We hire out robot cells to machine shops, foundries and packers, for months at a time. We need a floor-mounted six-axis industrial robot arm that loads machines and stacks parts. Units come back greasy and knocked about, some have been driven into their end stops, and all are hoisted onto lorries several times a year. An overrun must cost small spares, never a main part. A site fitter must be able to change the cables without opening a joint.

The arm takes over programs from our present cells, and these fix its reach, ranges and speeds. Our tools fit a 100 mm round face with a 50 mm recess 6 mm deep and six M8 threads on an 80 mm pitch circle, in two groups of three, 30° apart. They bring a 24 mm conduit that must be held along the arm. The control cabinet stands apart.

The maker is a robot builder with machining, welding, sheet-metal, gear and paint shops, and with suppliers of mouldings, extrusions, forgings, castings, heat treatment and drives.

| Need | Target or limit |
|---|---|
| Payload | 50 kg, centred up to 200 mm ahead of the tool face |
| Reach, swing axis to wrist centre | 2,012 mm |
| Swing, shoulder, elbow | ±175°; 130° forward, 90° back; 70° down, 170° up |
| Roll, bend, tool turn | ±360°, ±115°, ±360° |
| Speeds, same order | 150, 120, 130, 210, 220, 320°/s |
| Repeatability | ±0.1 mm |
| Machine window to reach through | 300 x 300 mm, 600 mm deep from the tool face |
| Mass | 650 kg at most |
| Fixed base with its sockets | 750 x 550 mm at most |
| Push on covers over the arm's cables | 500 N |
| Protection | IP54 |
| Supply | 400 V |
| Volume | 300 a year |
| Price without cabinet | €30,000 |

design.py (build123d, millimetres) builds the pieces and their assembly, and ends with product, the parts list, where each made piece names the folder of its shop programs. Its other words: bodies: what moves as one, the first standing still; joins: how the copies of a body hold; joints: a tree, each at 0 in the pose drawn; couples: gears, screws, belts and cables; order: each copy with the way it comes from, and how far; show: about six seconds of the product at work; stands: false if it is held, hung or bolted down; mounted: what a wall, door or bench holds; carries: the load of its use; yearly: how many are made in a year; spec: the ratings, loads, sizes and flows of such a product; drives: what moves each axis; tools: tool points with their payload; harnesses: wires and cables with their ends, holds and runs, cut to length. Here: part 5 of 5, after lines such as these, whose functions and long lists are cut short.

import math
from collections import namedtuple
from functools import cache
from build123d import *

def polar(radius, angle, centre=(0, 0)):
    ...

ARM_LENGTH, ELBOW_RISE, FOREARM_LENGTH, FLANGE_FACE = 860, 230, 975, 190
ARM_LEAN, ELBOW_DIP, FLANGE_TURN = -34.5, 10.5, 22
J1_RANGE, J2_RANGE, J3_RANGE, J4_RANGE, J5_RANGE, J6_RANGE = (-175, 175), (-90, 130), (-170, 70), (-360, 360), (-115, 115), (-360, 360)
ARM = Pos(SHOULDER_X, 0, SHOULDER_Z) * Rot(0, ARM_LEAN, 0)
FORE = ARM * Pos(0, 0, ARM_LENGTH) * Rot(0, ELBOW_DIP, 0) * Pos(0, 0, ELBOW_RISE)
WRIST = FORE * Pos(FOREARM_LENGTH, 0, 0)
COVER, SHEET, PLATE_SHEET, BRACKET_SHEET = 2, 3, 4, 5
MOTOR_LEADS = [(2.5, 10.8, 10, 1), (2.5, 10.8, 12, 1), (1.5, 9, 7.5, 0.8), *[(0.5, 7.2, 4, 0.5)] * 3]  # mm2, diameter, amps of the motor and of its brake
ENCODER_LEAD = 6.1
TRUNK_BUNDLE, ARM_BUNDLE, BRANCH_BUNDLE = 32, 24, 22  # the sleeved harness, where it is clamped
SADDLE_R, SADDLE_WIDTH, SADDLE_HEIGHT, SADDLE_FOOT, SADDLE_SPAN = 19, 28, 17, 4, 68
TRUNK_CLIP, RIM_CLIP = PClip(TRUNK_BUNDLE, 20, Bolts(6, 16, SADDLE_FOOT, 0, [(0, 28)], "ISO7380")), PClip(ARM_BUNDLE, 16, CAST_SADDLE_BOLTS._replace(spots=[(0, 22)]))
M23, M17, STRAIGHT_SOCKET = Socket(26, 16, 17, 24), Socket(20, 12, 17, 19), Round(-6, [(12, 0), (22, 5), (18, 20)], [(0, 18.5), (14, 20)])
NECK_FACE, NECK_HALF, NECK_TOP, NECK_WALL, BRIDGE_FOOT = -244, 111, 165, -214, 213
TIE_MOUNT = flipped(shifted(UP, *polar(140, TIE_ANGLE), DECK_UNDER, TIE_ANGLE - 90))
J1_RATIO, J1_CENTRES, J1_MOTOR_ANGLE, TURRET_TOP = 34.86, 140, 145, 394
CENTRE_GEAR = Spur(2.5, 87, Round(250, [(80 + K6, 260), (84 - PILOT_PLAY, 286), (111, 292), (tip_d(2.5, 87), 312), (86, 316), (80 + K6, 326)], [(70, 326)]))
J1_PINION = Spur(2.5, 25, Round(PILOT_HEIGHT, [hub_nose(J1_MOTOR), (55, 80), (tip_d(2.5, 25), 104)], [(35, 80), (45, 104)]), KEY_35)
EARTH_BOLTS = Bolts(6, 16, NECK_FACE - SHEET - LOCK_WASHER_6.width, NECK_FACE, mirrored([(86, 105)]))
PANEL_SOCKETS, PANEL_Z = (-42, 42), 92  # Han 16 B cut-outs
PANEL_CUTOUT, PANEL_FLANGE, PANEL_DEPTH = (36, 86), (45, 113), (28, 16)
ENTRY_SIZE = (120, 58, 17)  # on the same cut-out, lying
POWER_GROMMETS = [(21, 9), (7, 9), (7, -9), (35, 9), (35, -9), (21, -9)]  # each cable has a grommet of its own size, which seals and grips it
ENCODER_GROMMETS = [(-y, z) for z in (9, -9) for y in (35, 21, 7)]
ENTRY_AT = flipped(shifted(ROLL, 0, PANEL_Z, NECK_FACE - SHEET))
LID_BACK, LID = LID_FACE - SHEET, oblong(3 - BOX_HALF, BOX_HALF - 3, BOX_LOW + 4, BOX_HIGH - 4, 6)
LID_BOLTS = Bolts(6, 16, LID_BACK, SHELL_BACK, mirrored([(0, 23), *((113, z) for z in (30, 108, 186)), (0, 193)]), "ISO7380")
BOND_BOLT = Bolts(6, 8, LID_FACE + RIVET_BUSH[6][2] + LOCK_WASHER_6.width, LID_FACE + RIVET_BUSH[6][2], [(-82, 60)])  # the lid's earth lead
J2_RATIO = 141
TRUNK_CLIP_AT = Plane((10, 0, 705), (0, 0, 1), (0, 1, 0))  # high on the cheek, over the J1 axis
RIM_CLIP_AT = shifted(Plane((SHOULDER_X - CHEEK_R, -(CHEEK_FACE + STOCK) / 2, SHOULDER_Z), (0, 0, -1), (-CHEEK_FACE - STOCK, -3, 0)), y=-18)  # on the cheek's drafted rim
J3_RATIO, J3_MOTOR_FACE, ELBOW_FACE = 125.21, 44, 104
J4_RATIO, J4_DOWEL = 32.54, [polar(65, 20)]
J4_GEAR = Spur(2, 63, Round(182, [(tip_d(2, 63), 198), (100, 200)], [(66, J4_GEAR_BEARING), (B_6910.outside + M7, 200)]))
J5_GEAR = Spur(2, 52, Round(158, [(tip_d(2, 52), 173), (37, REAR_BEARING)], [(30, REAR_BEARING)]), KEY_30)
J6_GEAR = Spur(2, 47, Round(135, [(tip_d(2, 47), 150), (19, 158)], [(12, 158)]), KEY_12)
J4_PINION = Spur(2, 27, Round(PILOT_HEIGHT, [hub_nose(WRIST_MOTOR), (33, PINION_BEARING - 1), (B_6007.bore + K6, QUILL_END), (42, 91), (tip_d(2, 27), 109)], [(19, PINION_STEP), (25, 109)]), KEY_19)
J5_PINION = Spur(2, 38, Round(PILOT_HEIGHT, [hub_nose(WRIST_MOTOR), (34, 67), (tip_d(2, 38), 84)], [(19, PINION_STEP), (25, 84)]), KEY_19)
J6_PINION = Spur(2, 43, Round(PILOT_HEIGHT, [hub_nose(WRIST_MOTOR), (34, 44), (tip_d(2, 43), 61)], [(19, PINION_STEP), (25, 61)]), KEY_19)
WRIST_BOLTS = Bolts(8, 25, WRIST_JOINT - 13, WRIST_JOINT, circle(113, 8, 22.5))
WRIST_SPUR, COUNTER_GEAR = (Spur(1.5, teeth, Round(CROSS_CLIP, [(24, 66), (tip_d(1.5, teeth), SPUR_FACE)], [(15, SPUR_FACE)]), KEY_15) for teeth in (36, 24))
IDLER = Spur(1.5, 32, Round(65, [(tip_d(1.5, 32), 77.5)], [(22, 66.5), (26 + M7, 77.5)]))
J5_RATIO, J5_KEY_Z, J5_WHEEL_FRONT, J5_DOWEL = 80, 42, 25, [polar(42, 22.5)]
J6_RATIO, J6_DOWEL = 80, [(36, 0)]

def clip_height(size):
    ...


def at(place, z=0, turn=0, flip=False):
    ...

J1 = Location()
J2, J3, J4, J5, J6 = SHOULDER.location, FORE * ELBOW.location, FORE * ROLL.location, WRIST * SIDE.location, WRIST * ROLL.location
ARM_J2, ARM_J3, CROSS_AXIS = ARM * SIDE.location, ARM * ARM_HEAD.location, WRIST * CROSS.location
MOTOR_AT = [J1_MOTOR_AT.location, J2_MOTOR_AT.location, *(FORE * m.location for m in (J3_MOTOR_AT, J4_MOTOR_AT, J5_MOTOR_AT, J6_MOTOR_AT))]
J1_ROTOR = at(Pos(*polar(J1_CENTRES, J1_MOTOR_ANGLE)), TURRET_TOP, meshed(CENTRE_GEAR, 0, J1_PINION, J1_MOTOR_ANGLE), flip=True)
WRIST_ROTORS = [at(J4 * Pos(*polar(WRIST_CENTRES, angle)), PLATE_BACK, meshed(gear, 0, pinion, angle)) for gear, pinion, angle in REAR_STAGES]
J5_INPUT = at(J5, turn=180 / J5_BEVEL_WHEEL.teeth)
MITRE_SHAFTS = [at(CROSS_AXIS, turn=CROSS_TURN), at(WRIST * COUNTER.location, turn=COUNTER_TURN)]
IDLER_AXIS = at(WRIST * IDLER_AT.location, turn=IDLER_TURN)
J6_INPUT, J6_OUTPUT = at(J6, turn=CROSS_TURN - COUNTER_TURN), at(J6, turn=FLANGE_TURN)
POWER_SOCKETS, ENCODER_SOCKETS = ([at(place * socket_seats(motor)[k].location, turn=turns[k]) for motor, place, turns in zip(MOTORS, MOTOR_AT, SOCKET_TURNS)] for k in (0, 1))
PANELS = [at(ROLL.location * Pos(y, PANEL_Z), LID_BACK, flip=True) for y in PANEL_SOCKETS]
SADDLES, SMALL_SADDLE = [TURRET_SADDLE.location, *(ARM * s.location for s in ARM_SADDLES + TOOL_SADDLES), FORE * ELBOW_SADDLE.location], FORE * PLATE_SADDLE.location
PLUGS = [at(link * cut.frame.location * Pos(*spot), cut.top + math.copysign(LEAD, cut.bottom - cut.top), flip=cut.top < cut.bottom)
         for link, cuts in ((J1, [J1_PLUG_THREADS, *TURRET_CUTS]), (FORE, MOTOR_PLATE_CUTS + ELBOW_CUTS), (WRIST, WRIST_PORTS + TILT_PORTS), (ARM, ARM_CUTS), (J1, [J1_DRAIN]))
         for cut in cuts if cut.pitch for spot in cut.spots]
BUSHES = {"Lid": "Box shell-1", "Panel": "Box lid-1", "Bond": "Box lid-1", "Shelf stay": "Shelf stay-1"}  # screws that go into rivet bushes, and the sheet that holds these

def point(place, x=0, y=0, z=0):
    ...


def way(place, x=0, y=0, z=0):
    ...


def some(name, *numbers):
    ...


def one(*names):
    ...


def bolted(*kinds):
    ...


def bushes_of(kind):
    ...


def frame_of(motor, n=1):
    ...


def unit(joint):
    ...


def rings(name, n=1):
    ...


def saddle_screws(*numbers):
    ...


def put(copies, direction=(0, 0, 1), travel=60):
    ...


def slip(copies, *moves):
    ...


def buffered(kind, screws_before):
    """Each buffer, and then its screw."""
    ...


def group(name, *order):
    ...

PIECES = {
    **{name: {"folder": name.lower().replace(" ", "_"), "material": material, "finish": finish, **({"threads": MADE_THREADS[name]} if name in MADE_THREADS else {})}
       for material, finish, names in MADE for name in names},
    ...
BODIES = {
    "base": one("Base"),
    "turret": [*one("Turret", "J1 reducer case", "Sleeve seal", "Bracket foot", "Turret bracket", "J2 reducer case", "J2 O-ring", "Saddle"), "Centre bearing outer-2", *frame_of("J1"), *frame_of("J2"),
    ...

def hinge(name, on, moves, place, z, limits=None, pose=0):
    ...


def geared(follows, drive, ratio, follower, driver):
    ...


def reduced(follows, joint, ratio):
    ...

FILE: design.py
JOINTS = [
    hinge("J1", "base", "turret", J1, 240, J1_RANGE),
    hinge("J2", "turret", "lower arm", at(J2, flip=True), -95, J2_RANGE, ARM_LEAN),
    hinge("J3", "lower arm", "elbow", at(J3, flip=True), -120, J3_RANGE, ELBOW_DIP),
    hinge("J4", "elbow", "forearm", J4, 245, J4_RANGE),
    hinge("J5", "forearm", "wrist", J5, 0, J5_RANGE),
    hinge("J6", "wrist", "flange", J6, 160, J6_RANGE, FLANGE_TURN),
    *(hinge(name, on, name, place, z) for name, on, place, z in (
        ("centre gear", "turret", J1, 320), ("J1 rotor", "turret", at(J1_ROTOR, flip=True), 10), ("J2 rotor", "turret", MOTOR_AT[1], -10), ("J3 rotor", "elbow", MOTOR_AT[2], -10),
        ("J4 rotor", "elbow", MOTOR_AT[3], -10), ("J5 rotor", "elbow", MOTOR_AT[4], -10), ("J6 rotor", "elbow", MOTOR_AT[5], -10), ("J4 input", "elbow", J4, 220),
        ("J5 tube", "forearm", J4, 895), ("J6 shaft", "forearm", J4, 940), ("J5 input", "forearm", J5, 64), ("cross shaft", "forearm", CROSS_AXIS, 48),
        ("idler", "wrist", IDLER_AXIS, 70), ("counter shaft", "wrist", MITRE_SHAFTS[1], 48), ("J6 input", "wrist", J6, 130)))]
# The wrist is coupled: to hold J5 and J6 still, the controller also turns their motors with J4, and that of J6 with J5.
# Each couple below gives only its own axis's share of that sum
COUPLES = [
    reduced("centre gear", "J1", J1_RATIO), geared("J1 rotor", "centre gear", -CENTRE_GEAR.teeth / J1_PINION.teeth, "J1 pinion-1", "Centre gear-1"),
    reduced("J2 rotor", "J2", -J2_RATIO), reduced("J3 rotor", "J3", J3_RATIO),
    reduced("J4 input", "J4", -J4_RATIO), geared("J4 rotor", "J4 input", -J4_GEAR.teeth / J4_PINION.teeth, "J4 pinion-1", "J4 gear-1"),
    reduced("J5 input", "J5", -J5_RATIO), geared("J5 tube", "J5 input", 1, "J5 bevel pinion-1", "J5 bevel wheel-1"),
    geared("J5 rotor", "J5 tube", -J5_GEAR.teeth / J5_PINION.teeth, "J5 pinion-1", "J5 gear-1"),
    reduced("J6 input", "J6", -J6_RATIO), geared("counter shaft", "J6 input", -1, "Mitre shaft-2", "Mitre gear-2"),
    geared("idler", "counter shaft", -COUNTER_GEAR.teeth / IDLER.teeth, "Idler gear-1", "Counter gear-1"),
    geared("cross shaft", "idler", -IDLER.teeth / WRIST_SPUR.teeth, "Wrist spur gear-1", "Idler gear-1"),
    geared("J6 shaft", "cross shaft", 1, "Mitre gear-1", "Mitre shaft-1"), geared("J6 rotor", "J6 shaft", -J6_GEAR.teeth / J6_PINION.teeth, "J6 pinion-1", "J6 gear-1")]
JOINS = [
    *([ring, seat, "press"] for name, n, seats in (
        ("Centre", 1, one("Centre gear", "J1 reducer output")), ("Centre", 2, one("Centre gear")), ("Rear tube", 1, one("J5 tube")),
        ("J4 gear", 1, one("Centre tube", "J4 gear")), ("J4 input", 1, one("J4 reducer input")), ("Pinion", 1, one("J4 pinion")),
        ("Front tube", 1, one("J5 tube")), ("Shaft", 1, one("J6 shaft", "J5 tube")), ("Shaft", 2, one("J6 shaft", "J5 tube")),
        ("Trunnion", 1, one("Wrist housing", "Tilting body")), ("Mitre", 1, one("Mitre shaft", "Wrist housing")), ("Mitre", 2, ["Mitre shaft-2", "Tilting body-1"]),
        ("Idler", 1, one("Idler pin", "Idler gear"))) for ring, seat in zip(rings(name, n), seats)),
    *([f"Dowel-{n + 1}", seat, "press"] for n, seat in enumerate(one("Motor plate", "Motor plate", "Forearm", "Side housing", "Side housing", *(f"J{k} reducer output" for k in (1, 2, 3, 4))))),
    # These gears sit on a light k6 fit: keys carry their torque, and circlips or end screws hold them
    *([gear, shaft, "press"] for shaft, gears in (("J5 tube-1", one("J5 gear")), ("J6 shaft-1", one("J6 gear", "Mitre gear")),
                                                  ("Mitre shaft-1", ["Wrist spur gear-1"]), ("Mitre shaft-2", ["Counter gear-1"])) for gear in gears),
    *([piece, seat, "press"] for piece, seat in (("Sleeve seal-1", "Turret-1"), ("Rear tube seal-1", "Centre tube-1"), ("Front tube seal-1", "Forearm-1"), ("Shaft seal-1", "J5 tube-1"),
                                                 ("Shaft seal-2", "J5 tube-1"), ("Trunnion seal-1", "Tilting body-1"), ("Trunnion ring-1", "Wrist housing-1"),
                                                 ("Steady bearing-1", "J5 tube-1"), ("Seal ring-1", "J5 tube-1"), ("Pinion quill-1", "Motor plate-1"), ("Idler pin-1", "Tilting body-1"))),
    ["Box shell-1", "Connector box-1", "weld"],
    # The bushes are pressed in on their serration and then riveted over
    *([bush, sheet, "press"] for kind, sheet in BUSHES.items() for bush in bushes_of(kind)),
    *(["Flange cap O-ring-1", piece, "press"] for piece in one("Flange cap", "Tool flange")),
    *([clip, seat, "snap"] for clip, seat in (("Tube circlip-1", "J5 tube-1"), ("Trunnion circlip-1", "Wrist housing-1"), ("J4 gear circlip-1", "Centre tube-1"),
                                              ("Mitre circlip-1", "Wrist housing-1"), ("Mitre circlip-2", "Tilting body-1"), ("Idler circlip-1", "Idler gear-1")))]

ABOVE, BELOW, LEFT, RIGHT, BEHIND = (0, 0, 1), (0, 0, -1), (0, 1, 0), (0, -1, 0), (-1, 0, 0)
AHEAD, ASTERN, OVER = way(FORE, x=1), way(FORE, x=-1), way(FORE, z=1)
BY_WINDOW = [(0, 0, -45), (0, 40, 0), (-130, 0, 0)]
ORDER = [
    put("Base-1"), put("Tie mount-1", BELOW, 180), put(some("Clamp screw", 1, 2), BELOW, 190), put("Drain O-ring-1"), put("Grease plug-15", way(PLUGS[-1], z=1)),
    group("stop bridge", put("Stop bridge-1"), *buffered("Swivel", 6)), put("@stop bridge"), put(some("Bridge screw", 1, 2)),
    # Both bearings are pressed onto the centre gear on the bench, with an anvil under the gear's other end; the upper one then slides into the turret
    group("J1 reducer", put(unit("J1")), put("Dowel-6", BELOW), put("Centre gear-1"), put(bolted("Centre gear")), put(rings("Centre", 2)), put(rings("Centre"), BELOW, 100)),
    group("turret", put("Turret-1"), put("Cable bush-1", BELOW, 100), put("Sleeve seal-1", BELOW, 100), put("J1 O-ring-1", BELOW, 100), put("@J1 reducer", BELOW, 100),
          group("sleeve", put("Cable sleeve-1"), put("Sleeve O-ring-1", ABOVE, 130)),
          put(bolted("J1 case"), BELOW, 120), put("Bearing spacer-1", BELOW, 100), put("@sleeve", BELOW, 200), put(bolted("Sleeve"), BELOW),
          put("Swivel dog-1", BELOW, 120), put(bolted("Dog"), BELOW, 120), *buffered("Shoulder", 0)),
    put("@turret", ABOVE, 100), put(bolted("J1 output"), BELOW, 240),
    group("J1 motor", put([*frame_of("J1"), "J1 rotor-1"]), put("Main motor O-ring-1", BELOW, 100), put("Main motor key-1", way(J1_ROTOR, x=1), 120), put("J1 pinion-1", BELOW, 100),
          put("J1 pinion washer-1", BELOW), put("J1 pinion screw-1", BELOW)),
    put("@J1 motor", ABOVE, 520), put(bolted("J1 motor"), ABOVE, 440), put(some("Grease plug", 1, 2), ABOVE, 100),
    *(group(f"{joint} reducer", put(unit(joint)), put(dowel, RIGHT)) for joint, dowel in (("J2", "Dowel-7"), ("J3", "Dowel-8"))),
    put("J2 O-ring-1", RIGHT, 200), put("@J2 reducer", RIGHT, 250), put(bolted("J2 case"), RIGHT, 200),
    group("J2 motor", put([*frame_of("J2"), "J2 rotor-1"]), put("Main motor O-ring-2", RIGHT, 100), put("Main motor key-2", way(MOTOR_AT[1], x=1), 120)),

    put("@J2 motor", LEFT, 340), put(bolted("J2 motor"), LEFT, 340), put("J2 input screw-1", RIGHT, 200), put(some("Grease plug", 3, 4), LEFT, 340),
    group("lower arm", put("Lower arm-1"), put(one("J2 output O-ring", "J3 output O-ring"), LEFT, 90), *buffered("Elbow", 4)),
    put("@lower arm", RIGHT, 200), put([*bolted("J2 output"), "Grease plug-13"], RIGHT, 150), put("Shoulder cover-1", RIGHT, 100), put(bolted("Shoulder cover"), RIGHT, 100),

    group("J4 reducer", put(unit("J4")), put("Dowel-9", AHEAD), put(rings("J4 input"), AHEAD), group("centre tube", put("Centre tube-1"), put("Centre tube O-ring-1", ASTERN, 110)),
          put("@centre tube", AHEAD, 120), put(bolted("Centre tube"), AHEAD)),
    group("forearm", put("Forearm-1"), put("J4 output O-ring-1", ASTERN), put("Dowel-3", AHEAD), put("Wrist O-ring-1", AHEAD)),
    group("J3 motor", put([*frame_of("J3"), "J3 rotor-1"]), put("J3 motor O-ring-1", RIGHT, 80), put("J3 motor key-1", ASTERN, 100)),
    group("shafts", put("J5 tube-1"), put("Seal ring-1", AHEAD, 100), put("Steady bearing-1", AHEAD, 260), put("J6 shaft-1", AHEAD, 850),
          put("Shaft seal-2", AHEAD), put(rings("Shaft", 2), AHEAD), put("Shaft seal-1", ASTERN), put(rings("Shaft"), ASTERN)),
    group("J5 reducer", put(unit("J5")), put("Wrist reducer O-ring-1", LEFT), put("Wrist gear shim-3", LEFT), put("Wrist gear key-3", way(J5_INPUT, x=1), 90), put("J5 bevel wheel-1", LEFT),
          put("Wrist gear washer-3", LEFT), put("Wrist gear screw-3", LEFT)),
    group("J6 reducer", put(unit("J6")), put("Wrist reducer O-ring-2", ASTERN), put("Shaft shim-2", ASTERN), put("Shaft key-3", way(J6_INPUT, x=1), 90), put("Mitre gear-2", ASTERN),
          put("Shaft washer-3", ASTERN), put("Shaft screw-3", ASTERN)),
    *(group(f"mitre shaft {n}", put(f"Mitre shaft-{n}"), put(f"Wrist gear shim-{n}", LEFT)) for n in (1, 2)),
    group("tilting body", put("Tilting body-1"), put("Idler pin-1", LEFT), slip("@mitre shaft 2", (0, -46, 0), way(WRIST, x=90)), put(rings("Mitre", 2), LEFT), put("Mitre circlip-2", LEFT),
          put("Trunnion seal-1", RIGHT, 170)),
    group("wrist housing", put("Wrist housing-1"), put("Trunnion ring-1", LEFT), put("@mitre shaft 1", RIGHT, 160), put(rings("Mitre"), LEFT), put("Mitre circlip-1", LEFT)),
    group("elbow", put("Elbow housing-1"), put("J3 O-ring-1", RIGHT), put("@J3 reducer", RIGHT, 120), put(bolted("J3 case"), RIGHT, 100),
          put(some("Grease plug", 7, 8), LEFT, 200), put("@J3 motor", LEFT, 260), put(bolted("J3 motor"), LEFT, 300), put("J3 input screw-1", RIGHT, 100),
          put("J4 O-ring-1", AHEAD, 80), put("@J4 reducer", AHEAD, 100), put(bolted("J4 case"), AHEAD, 100), put("@forearm", AHEAD, 100), put(bolted("J4 output"), ASTERN, 450),
          group("J4 gear", put("J4 gear-1"), put(rings("J4 gear"), AHEAD)), put("@J4 gear", ASTERN, 350), put([*bolted("J4 gear"), "J4 gear circlip-1"], ASTERN, 350)),
    put("@elbow", LEFT, 100), put([*bolted("J3 output"), "Grease plug-14"], RIGHT, 150), put("Elbow cover-1", RIGHT, 100), put(bolted("Elbow cover"), RIGHT, 100),
    put("@shafts", AHEAD, 780), put("Rear tube seal-1", ASTERN, 330), put(rings("Rear tube"), ASTERN, 330), put("Front tube seal-1", AHEAD, 100), put("Spigot shim-1", AHEAD, 90),
    put(rings("Front tube"), AHEAD, 80), put("Tube shim-1", AHEAD), put("Tube key-2", LEFT), put("J5 bevel pinion-1", AHEAD), put("Tube nut-1", AHEAD),
    put("Shaft shim-1", AHEAD), slip("Shaft key-2", way(J4, x=3), way(J4, z=40)), put("Mitre gear-1", AHEAD), put("Shaft washer-2", AHEAD), put("Shaft screw-2", AHEAD),
    # The open wrist housing slides over the bearing, so that the mitre pair is meshed and tried in sight; it slides off again if a shim must be changed
    put("@wrist housing", AHEAD, 140), *(slip(copy, way(J4, z=-30), way(J4, 2 * x, 2 * y)) for copy, (x, y) in zip(bolted("Wrist"), WRIST_BOLTS.spots)),
    put("@J5 reducer", RIGHT), put(bolted("J5 case"), RIGHT, 100), group("side housing", put("Side housing-1"), put(some("Dowel", 4, 5), LEFT)),
    put("@tilting body", LEFT, 260), put(rings("Trunnion"), LEFT), put("Trunnion circlip-1", LEFT), put("Dowel-10", RIGHT), put("@side housing", RIGHT),
    put(bolted("J5 output", "Side housing"), RIGHT), put("Wrist cover-1", RIGHT), put(bolted("Wrist cover"), LEFT, 230),
    *(slip(f"Wrist gear key-{n + 1}", way(shaft, x=3.5), (0, 50, 0)) for n, shaft in enumerate(MITRE_SHAFTS)),
    put(one("Wrist spur gear", "Counter gear"), LEFT), put(some("Wrist gear washer", 1, 2), LEFT), put(some("Wrist gear screw", 1, 2), LEFT),
    group("idler", put("Idler gear-1"), put(rings("Idler"), LEFT), put("Idler circlip-1", LEFT)),
    put("@idler", LEFT), put("Idler washer-1", LEFT), put("Idler screw-1", LEFT), put("Gear cover-1", LEFT), put(bolted("Gear cover"), LEFT),
    put("@J6 reducer", AHEAD), put(bolted("J6 case"), AHEAD, 80), put("Dowel-11", AHEAD), put("Tool flange-1", AHEAD), put(bolted("Flange"), AHEAD),
    group("flange cap", put("Flange cap-1"), put("Flange cap O-ring-1", ASTERN)), put("@flange cap", AHEAD), put(some("Grease plug", 10, 12), way(FORE, z=-1), 90), put(some("Grease plug", 9, 11), OVER, 90),
    put(some("Tool clip", 1, 2, 3), OVER), put(bolted("Tool clip"), OVER),
    slip("Tube key-1", way(J4, x=3), way(J4, z=-330)), put("J5 gear-1", ASTERN, 330), put("Tube circlip-1", ASTERN, 330),
    slip("Shaft key-1", way(J4, x=5), way(J4, z=-330)), put("J6 gear-1", ASTERN, 330), put("Shaft washer-1", ASTERN, 330), put("Shaft screw-1", ASTERN, 330),
    group("motor plate", put("Motor plate-1"), put(some("Dowel", 1, 2), AHEAD), put("Pinion quill-1", ASTERN, 100)), put("@motor plate", ASTERN, 340),
    put(bolted("Motor plate"), ASTERN), put(some("Grease plug", 5, 6), ASTERN),
    group("shelf stay", put("Shelf stay-1"), *(slip(bush, (0, 15 * side, 0), way(FORE, x=-60)) for bush, side in zip(bushes_of("Shelf stay"), (1, -1)))),
    put("@shelf stay", ASTERN), put(bolted("Stay"), ASTERN),
    group("J4 pinion", put("J4 pinion-1"), put(rings("Pinion"), ASTERN, 100)),
    *(step for n, pinion in enumerate(("@J4 pinion", "J5 pinion-1", "J6 pinion-1"), 1) for step in (
        group(f"J{n + 3} motor", put([*frame_of("Wrist", n), f"Wrist rotor-{n}"]), put(f"Wrist motor O-ring-{n}", AHEAD, 80), put(f"Wrist motor key-{n}", way(WRIST_ROTORS[n - 1], x=1), 80),
              put(pinion, AHEAD), put(f"Pinion washer-{n}", AHEAD, 80), put(f"Pinion screw-{n}", AHEAD, 80)),
        put(f"@J{n + 3} motor", ASTERN, 340))),
    put(bolted("Wrist motor", "Long motor"), ASTERN, 250),
    put("Shelf-1", OVER, 100), put([*some("Shelf screw", 1, 2), "Shelf stay screw-1"], RIGHT), put([*some("Shelf screw", 3, 4), "Shelf stay screw-2"], LEFT),

    group("box", put("Connector box-1"), put("Box shell-1", BEHIND, 170), *(slip(bush, (30, 0, 0), (0, -y, PANEL_Z - z), (-60, 0, 0)) for bush, (y, z) in zip(bushes_of("Lid"), LID_BOLTS.spots))),
    put("@box", BEHIND), put(some("Earth lock washer", 1, 2), BEHIND, 200), put(bolted("Box", "Earth"), BEHIND, 200),
    # The harness is laid here. Each clamp is closed on it before its bracket goes onto the robot, and comes off with the bracket when the harness is changed
    put("Entry frame-1", BEHIND, 200), put(bolted("Entry"), BEHIND, 200),
    slip(some("Board post", 1, 2, 3, 4), *BY_WINDOW), put(bolted("Post")), slip("Encoder board-1", *BY_WINDOW), slip(bolted("Board"), *BY_WINDOW),
    put("Cable clip-1", LEFT), put("Clip screw-1", LEFT), slip("Rim clip-1", way(RIM_CLIP_AT.location, z=8), (0, 0, 260)), slip("Clamp screw-5", way(RIM_CLIP_AT.location, z=30), (0, 0, 260)),
    put("Small saddle-1", ASTERN, 220), put(some("Clamp screw", 3, 4), ASTERN, 220),
    group("elbow bracket", put("Elbow bracket-1"), put("Saddle-6", LEFT), put(saddle_screws(6), LEFT)), put("@elbow bracket", RIGHT), put(bolted("Elbow bracket"), RIGHT),
    put("Bracket foot-1"), put(bolted("Foot")),
    group("turret bracket", put("Turret bracket-1"), put("Saddle-1", LEFT), put(saddle_screws(1), LEFT)), put("@turret bracket", ABOVE, 30), put(bolted("Turret bracket")),
    put([*some("Lower spacer", 1, 2), *some("Upper spacer", 1, 2)], RIGHT),
    group("lower plate", put("Lower cable plate-1"), put("Saddle-2", LEFT), put(saddle_screws(2), LEFT), put("Saddle-4", RIGHT), put(saddle_screws(4), RIGHT)),
    group("upper plate", put("Upper cable plate-1"), put("Saddle-5", RIGHT), put(saddle_screws(5), RIGHT)),
    group("cable guard", put("Cable guard-1"), put("Saddle-3", LEFT), put(saddle_screws(3), LEFT)),
    put("@lower plate", RIGHT), put("@upper plate", RIGHT), put("@cable guard", RIGHT), put(bolted("Lower plate", "Upper plate"), RIGHT),
    group("lid", put("Box lid-1"), put(bushes_of("Panel") + bushes_of("Bond"), (1, 0, 0)), *(put([f"Panel socket-{n}", f"Panel insert-{n}"], BEHIND) for n in (1, 2)), put(bolted("Panel"), BEHIND),
          put("Earth lock washer-3", (1, 0, 0)), put(bolted("Bond"), (1, 0, 0))),
    put("Lid gasket-1", BEHIND), put("@lid", BEHIND), put(bolted("Lid"), BEHIND),
    put("Hatch gasket-1"), put("Battery hatch-1"), put(bolted("Hatch"))]

# Supply and signals. The controller stands in a cabinet of its own and plugs into the two sockets of the connector box.
#   Rail               Source                                  Current                          Cable
#   400 V U, V, W      six servo amplifiers, 3 x overload      10, 12, 7.5, 4, 4, 4 A           power socket to each motor's power cable
#   24 V brakes        brake output of each amplifier          1, 1, 0.8, 0.5, 0.5, 0.5 A       two cores of the same cable
#   PE                 cabinet's earth bar                     -                                the power socket's leading PE contact to the base, a lead to the lid, and a core to each motor
#   5 V and data pair  encoder input of each amplifier         0.1 A each                       signal socket, encoder board, each encoder's cable
#   3.6 V backup       two lithium cells on the encoder board  under 1 mA                       two cores of each encoder's cable
# The motor cables' screens end on the plugs' shells and in the screen clamp of the power socket. Those of the encoder cables end on the plugs' shells, and
# their drain wires go through the board to the signal socket's PE contact.
# Winding temperatures come with the encoders' data. The stop buttons of pendant and cabinet take the torque off all amplifiers and drop
# the 24 V, so that all six spring brakes close.
ENCODER_AMPS, SLEEVE, TORSION = 0.1, "orange sleeve", "torsion grade with a served screen"
AXES = range(1, 7)


def encoder_pins(axis):
    return ["+5V", "GND", f"DATA{axis}_P", f"DATA{axis}_N", "VBAT", "GND", "SCREEN"]


def motor_plug(copy, place, socket, kind):
    mouth = {"at": point(place, z=socket.outside[-1][1]), "out": way(place, z=1)} if socket is STRAIGHT_SOCKET else {"at": point(place, socket.reach, 0, socket.height), "out": way(place, x=1)}
    return {"on": copy, "by": kind, **mouth, "row": way(place, y=1), "keyed": "coded insert and length of lead", "fitted_in_place": True}


def panel_plug(n, spot=(0, 0)):
    return {"on": f"Panel socket-{n}", "drawn": f"Panel insert-{n}", "by": "heavy-duty 40", "at": point(PANELS[n - 1], *spot, -PANEL_DEPTH[1]), "out": [1, 0, 0], "row": [0, 0, 1], "amps": 16,
            "keyed": "coding pins", "fitted_in_place": True}


def earth_ring(n, out):
    return {"on": f"Earth screw-{n}", "by": "ring M6", "at": [EARTH_BOLTS.seat, *EARTH_BOLTS.spots[n - 1]], "out": list(out), "row": list(BEHIND)}


def clamp(copy, place, after, height=SADDLE_HEIGHT):
    return {"by": copy, "at": point(place, z=height), "along": way(place, x=1), "after": after}


def tie(copy, place):
    return {"tie": copy, "at": point(place, z=SADDLE_HEIGHT + (TRUNK_BUNDLE - ARM_BUNDLE) / 2), "along": way(place, x=1)}


def grommet(spot):
    return {"by": "Entry frame-1", "at": point(ENTRY_AT.location, *spot, ENTRY_SIZE[2] / 2), "along": [1, 0, 0], "after": "Entry frame-1"}


def fork(place, spot, along):
    return {"at": point(place, *spot), "along": way(place, *along)}


def led(place, *spots):
    return [point(place, *spot) for spot in spots]


def service_loop(start, end, radius, angle):
    """A full turn inside the box between two places (y, z); it stands toward this angle from +y."""
    middle = (LID_BACK + PANEL_DEPTH[1] + NECK_FACE - SHEET - ENTRY_SIZE[2]) / 2
    spots = [(turn, [a + (b - a) * turn / 360 for a, b in zip(start, end)]) for turn in range(0, 361, 60)]
    return led(J1, *((middle + polar(radius, turn)[1], *polar(radius - polar(radius, turn)[0], angle, foot)) for turn, foot in spots))


def power_run(axis, contacts, grommet_at, length, radius, angle, onward):
    ends = [point(place, *spot)[1:] for place, spot in ((PANELS[1], contacts), (ENTRY_AT.location, grommet_at))]
    return [f"power {axis}", length, *service_loop(*ends, radius, angle), f"power grommet {axis}", onward, "trunk"]


def sleeved(*via):
    return {"via": list(via), "cover": SLEEVE}


def power_cable(axis, size, d, amps, brake):
    """The cores stand in the order of the motor socket's contacts; the third is its leading earth contact."""
    cores = [("U", "brown", amps), ("V", "black", amps), ("PE", "green-yellow", 0), ("BRAKE", "red 0.5 mm2", brake), ("BRAKE_0V", "blue 0.5 mm2", brake), ("W", "grey", amps)]
    return {"kind": f"6x{size} screened robot cable 600 V, {TORSION}", "d": d, "from": f"power {axis}", "to": f"motor {axis}",
            "cores": [[net if net == "PE" else f"{net}_{axis}", str(6 * (axis - 1) + pin), str(pin), colour, load] for pin, (net, colour, load) in enumerate(cores, 1)]}


def encoder_cable(axis):
    return {"kind": f"7x0.25 screened robot cable, three twisted pairs and a drain wire, {TORSION}", "d": ENCODER_LEAD, "from": f"board {axis}", "to": f"encoder {axis}",
            "cores": [[net, str(pin), str(pin), colour, ENCODER_AMPS * (pin < 3)] for pin, (net, colour) in enumerate(zip(encoder_pins(axis), ("red", "black", "green", "yellow", "pink", "grey", "clear")), 1)]}


CONTACT_GROUPS = [(-2, 28), (-12, 18), (-11, -4), (10, 30), (10, -12), (2, -26)]  # where each motor's cable leaves the insert
SERVICE_LOOPS = [(525, 62, 55, 112), (525, 62, 72, 117), (485, 55, 88, 115), (445, 51, 38, 111), (415, 45, -10, 109), (415, 45, -35, 112)]  # length, radius, angle; length on to the trunk
CONTROLLER_PINS = ["+5V", "GND", *(net for axis in AXES for net in encoder_pins(axis)[2:4]), "SCREEN"]
# All twelve cables cross J1 as one sleeved bundle that fills a third of the bore. It is free over 1060 mm, from the tie in the base up the axis to the cheek: 165 degrees a metre each way.
# The J2 and J3 reducers are solid, so a loop hangs outside each, between the brackets. Every lead to the lid has a loop, so that the lid comes 250 mm off the box
HARNESSES = [
    {"name": "Robot", "after": "Earth screw-1",
     "ends": {**{f"power {n}": panel_plug(2, spot) for n, spot in zip(AXES, CONTACT_GROUPS)},
              **{f"board {n}": {"board": "Encoder board-1", "ref": f"J{n}", "keyed": "marked sleeve", "after": "Board screw-1"} for n in AXES},
              **{f"motor {n}": motor_plug(f"J{n} power socket-1", POWER_SOCKETS[n - 1], M23 if n < 4 else STRAIGHT_SOCKET if n == 4 else M17, "M23 6" if n < 4 else "M17 6") for n in AXES},
              **{f"encoder {n}": motor_plug(f"J{n} encoder socket-1", ENCODER_SOCKETS[n - 1], STRAIGHT_SOCKET if n in (2, 4) else M17, "M17 8") for n in AXES}},
     "holds": {**{f"{use} grommet {n}": grommet(spot) for use, spots in (("power", POWER_GROMMETS), ("encoder", ENCODER_GROMMETS)) for n, spot in zip(AXES, spots)},
               "trunk": fork(J1, (-152, 43, 103), (1, 0.85, 0.3)), "base": tie("Tie mount-1", TIE_MOUNT.location),
               "cheek": clamp("Cable clip-1", TRUNK_CLIP_AT.location, "Clip screw-1", clip_height(TRUNK_CLIP)), "rim": clamp("Rim clip-1", RIM_CLIP_AT.location, "Clamp screw-5", clip_height(RIM_CLIP)),
               "turret": clamp("Saddle-1", SADDLES[0], "@turret bracket"), "arm foot": clamp("Saddle-2", SADDLES[1], "@lower plate"), "arm head": clamp("Saddle-3", SADDLES[2], "@cable guard"),
               "elbow": clamp("Saddle-6", SADDLES[5], "@elbow bracket"), "right": fork(FORE, (125, -160, 72), (-0.7, 0.7, 0.2)), "motor plate": clamp("Small saddle-1", SMALL_SADDLE, "Clamp screw-4"),
               "left": fork(FORE, (73, 150, 81), (0, 1, 0))},
     "runs": [*(power_run(n, contacts, spot, *loop) for n, contacts, spot, loop in zip(AXES, CONTACT_GROUPS, POWER_GROMMETS, SERVICE_LOOPS)),
              *([f"board {n}", lead, f"encoder grommet {n}", onward, "trunk"] for n, lead, onward in zip(AXES, (180, 180, 180, 145, 145, 150), (137, 128, 121, 135, 126, 119))),
              sleeved("trunk", 174, "base", 1060, *led(J1, (90, 135, 138), (158, 45, 98), (108, -45, 58), (22, -42, 80), (-5, -5, 190), (0, 0, 350)), "cheek"),
              ["cheek", 310, [-15, 95, 780], "motor 1"], ["cheek", 265, [-30, 78, 790], "encoder 1"],
              ["cheek", 350, [40, 115, 810], "motor 2"], ["cheek", 405, [-5, 90, 795], [-25, 220, 715], "encoder 2"],
              sleeved("cheek", 450, *led(J1, (0, 22, 770), (-55, 20, 802), (-108, 0, 748), (-70, -20, 668)), "rim", 570, *led(J1, (-60, -55, 460), (-215, -165, 425), (-200, -255, 425)), "turret"),
              sleeved("turret", 670, *led(J1, (60, -275, 480), (170, -270, 550), (140, -258, 630)), "arm foot", 520, *led(ARM, (0, -215, 250), (0, -200, 360), (0, -232, 470)), "arm head"),
              sleeved("arm head", 1050, *led(ARM, (-20, -296, 760), (30, -300, 890)), "elbow"),
              sleeved("elbow", 330, *led(FORE, (235, -275, -35), (200, -225, 45)), "right", 180, "motor plate", 154, "left"),
              ["right", 115, "motor 6"], ["right", 180, *led(FORE, (40, -175, 72)), "encoder 6"],
              ["left", 205, *led(FORE, (15, 225, 78)), "motor 5"], ["left", 275, *led(FORE, (-5, 245, 75)), "encoder 5"],
              ["left", 325, *led(FORE, (20, 240, 0)), "motor 4"], ["left", 370, *led(FORE, (0, 250, 0)), "encoder 4"],
              ["left", 375, *led(FORE, (20, 235, 40), (-70, 175, -50)), "motor 3"], ["left", 380, *led(FORE, (25, 255, 30), (-50, 215, -60)), "encoder 3"]],
     "cables": [*(power_cable(n, *lead) for n, lead in zip(AXES, MOTOR_LEADS)), *map(encoder_cable, AXES)]},
    {"name": "Signals", "after": "Board screw-1",
     "ends": {"signal": panel_plug(1), "board": {"board": "Encoder board-1", "ref": "J7"}}, "holds": {},
     "runs": [["signal", 400, [-320, -48, 88], [-280, -62, 55], [-320, -85, 22], [-366, -100, 60], [-340, -100, 120], "board"]],
     "cables": [{"kind": "15x0.14 screened cable, seven twisted pairs and a drain wire", "from": "signal", "to": "board",
                 "cores": [[net, "PE" if net == "SCREEN" else str(pin), str(pin), colour, len(AXES) * ENCODER_AMPS * (pin < 3)]
                           for pin, (net, colour) in enumerate(zip(CONTROLLER_PINS, ["red", "black", *["green", "yellow"] * len(AXES), "clear"]), 1)]}]},
    {"name": "Earth", "after": "Earth screw-1", "ends": {"power": panel_plug(2, (10, -36)), "earth": earth_ring(1, ABOVE)}, "holds": {},
     "runs": [["power", 400, [-352, 80, 110], [-365, 112, 55], [-310, 116, 40], [-285, 116, 110], [-265, 110, 165], "earth"]], "wires": [["PE", "power.PE", "earth.1", "2.5 mm2 green-yellow"]]},
    {"name": "Lid earth", "after": "Earth screw-2",
     "ends": {"base": earth_ring(2, BELOW), "lid": {"on": "Bond screw-1", "by": "ring M6", "at": [BOND_BOLT.seat, *BOND_BOLT.spots[0]], "out": list(ABOVE), "row": [1, 0, 0]}}, "holds": {},
     "runs": [["base", 390, [-262, -100, 30], [-340, -112, 24], [-305, -116, 75], [-335, -114, 135], [-368, -98, 125], "lid"]], "wires": [["PE", "base.1", "lid.1", "2.5 mm2 green-yellow"]]}]

product = {
    "name": "Six-axis handling robot, 50 kg, 2012 mm",
    "yearly": 300,
    "pieces": PIECES, "bodies": BODIES, "joins": JOINS, "joints": JOINTS, "couples": COUPLES, "order": ORDER, "harnesses": HARNESSES,
    "drives": [
        {"joint": "J1", "by": one("J1 stator", "J1 rotor"), "rated": 1800, "peak": 3500, "speed": 150, "brake": True},
        {"joint": "J2", "by": one("J2 stator", "J2 rotor"), "rated": 3136, "peak": 6000, "speed": 120, "brake": True},
        {"joint": "J3", "by": one("J3 stator", "J3 rotor"), "rated": 1430, "peak": 2500, "speed": 130, "brake": True},
        {"joint": "J4", "by": ["Wrist stator-1", "Wrist rotor-1"], "rated": 265, "peak": 660, "speed": 210, "brake": True},
        {"joint": "J5", "by": ["Wrist stator-2", "Wrist rotor-2"], "rated": 250, "peak": 520, "speed": 220, "brake": True, "with": "J4"},
        {"joint": "J6", "by": ["Wrist stator-3", "Wrist rotor-3"], "rated": 125, "peak": 280, "speed": 320, "brake": True, "with": "J5"}],  # and with J4
    "tools": [{"on": "Tool flange-1", "at": point(J6, z=FLANGE_FACE), "payload_kg": 50}],
    "show": [
        {"move": {"J1": -60, "J2": 55, "J3": -10, "J5": -69}, "seconds": 1.3},
        {"move": {"J2": 80, "J3": -8, "J5": -42}, "seconds": 0.7},
        {"move": {"J2": 45, "J3": -15, "J5": -84}, "seconds": 0.7},
        {"move": {"J1": 120, "J6": 180}, "seconds": 2},
        {"move": {"J2": 70, "J3": -30, "J4": 90, "J5": 60}, "seconds": 1.1},
        {"move": {"J1": 0, "J2": 0, "J3": 0, "J4": 0, "J5": 0, "J6": 0}, "seconds": 1.4}],
    "spec": {"grams": 550000, "volts": 400, "mates": [["Tool flange-1", "PCD 80"]]},
    "carries": [{"on": ["Tool flange-1"], "newtons": 490}],
    "stands": False, "mounted": ["Base-1"]}
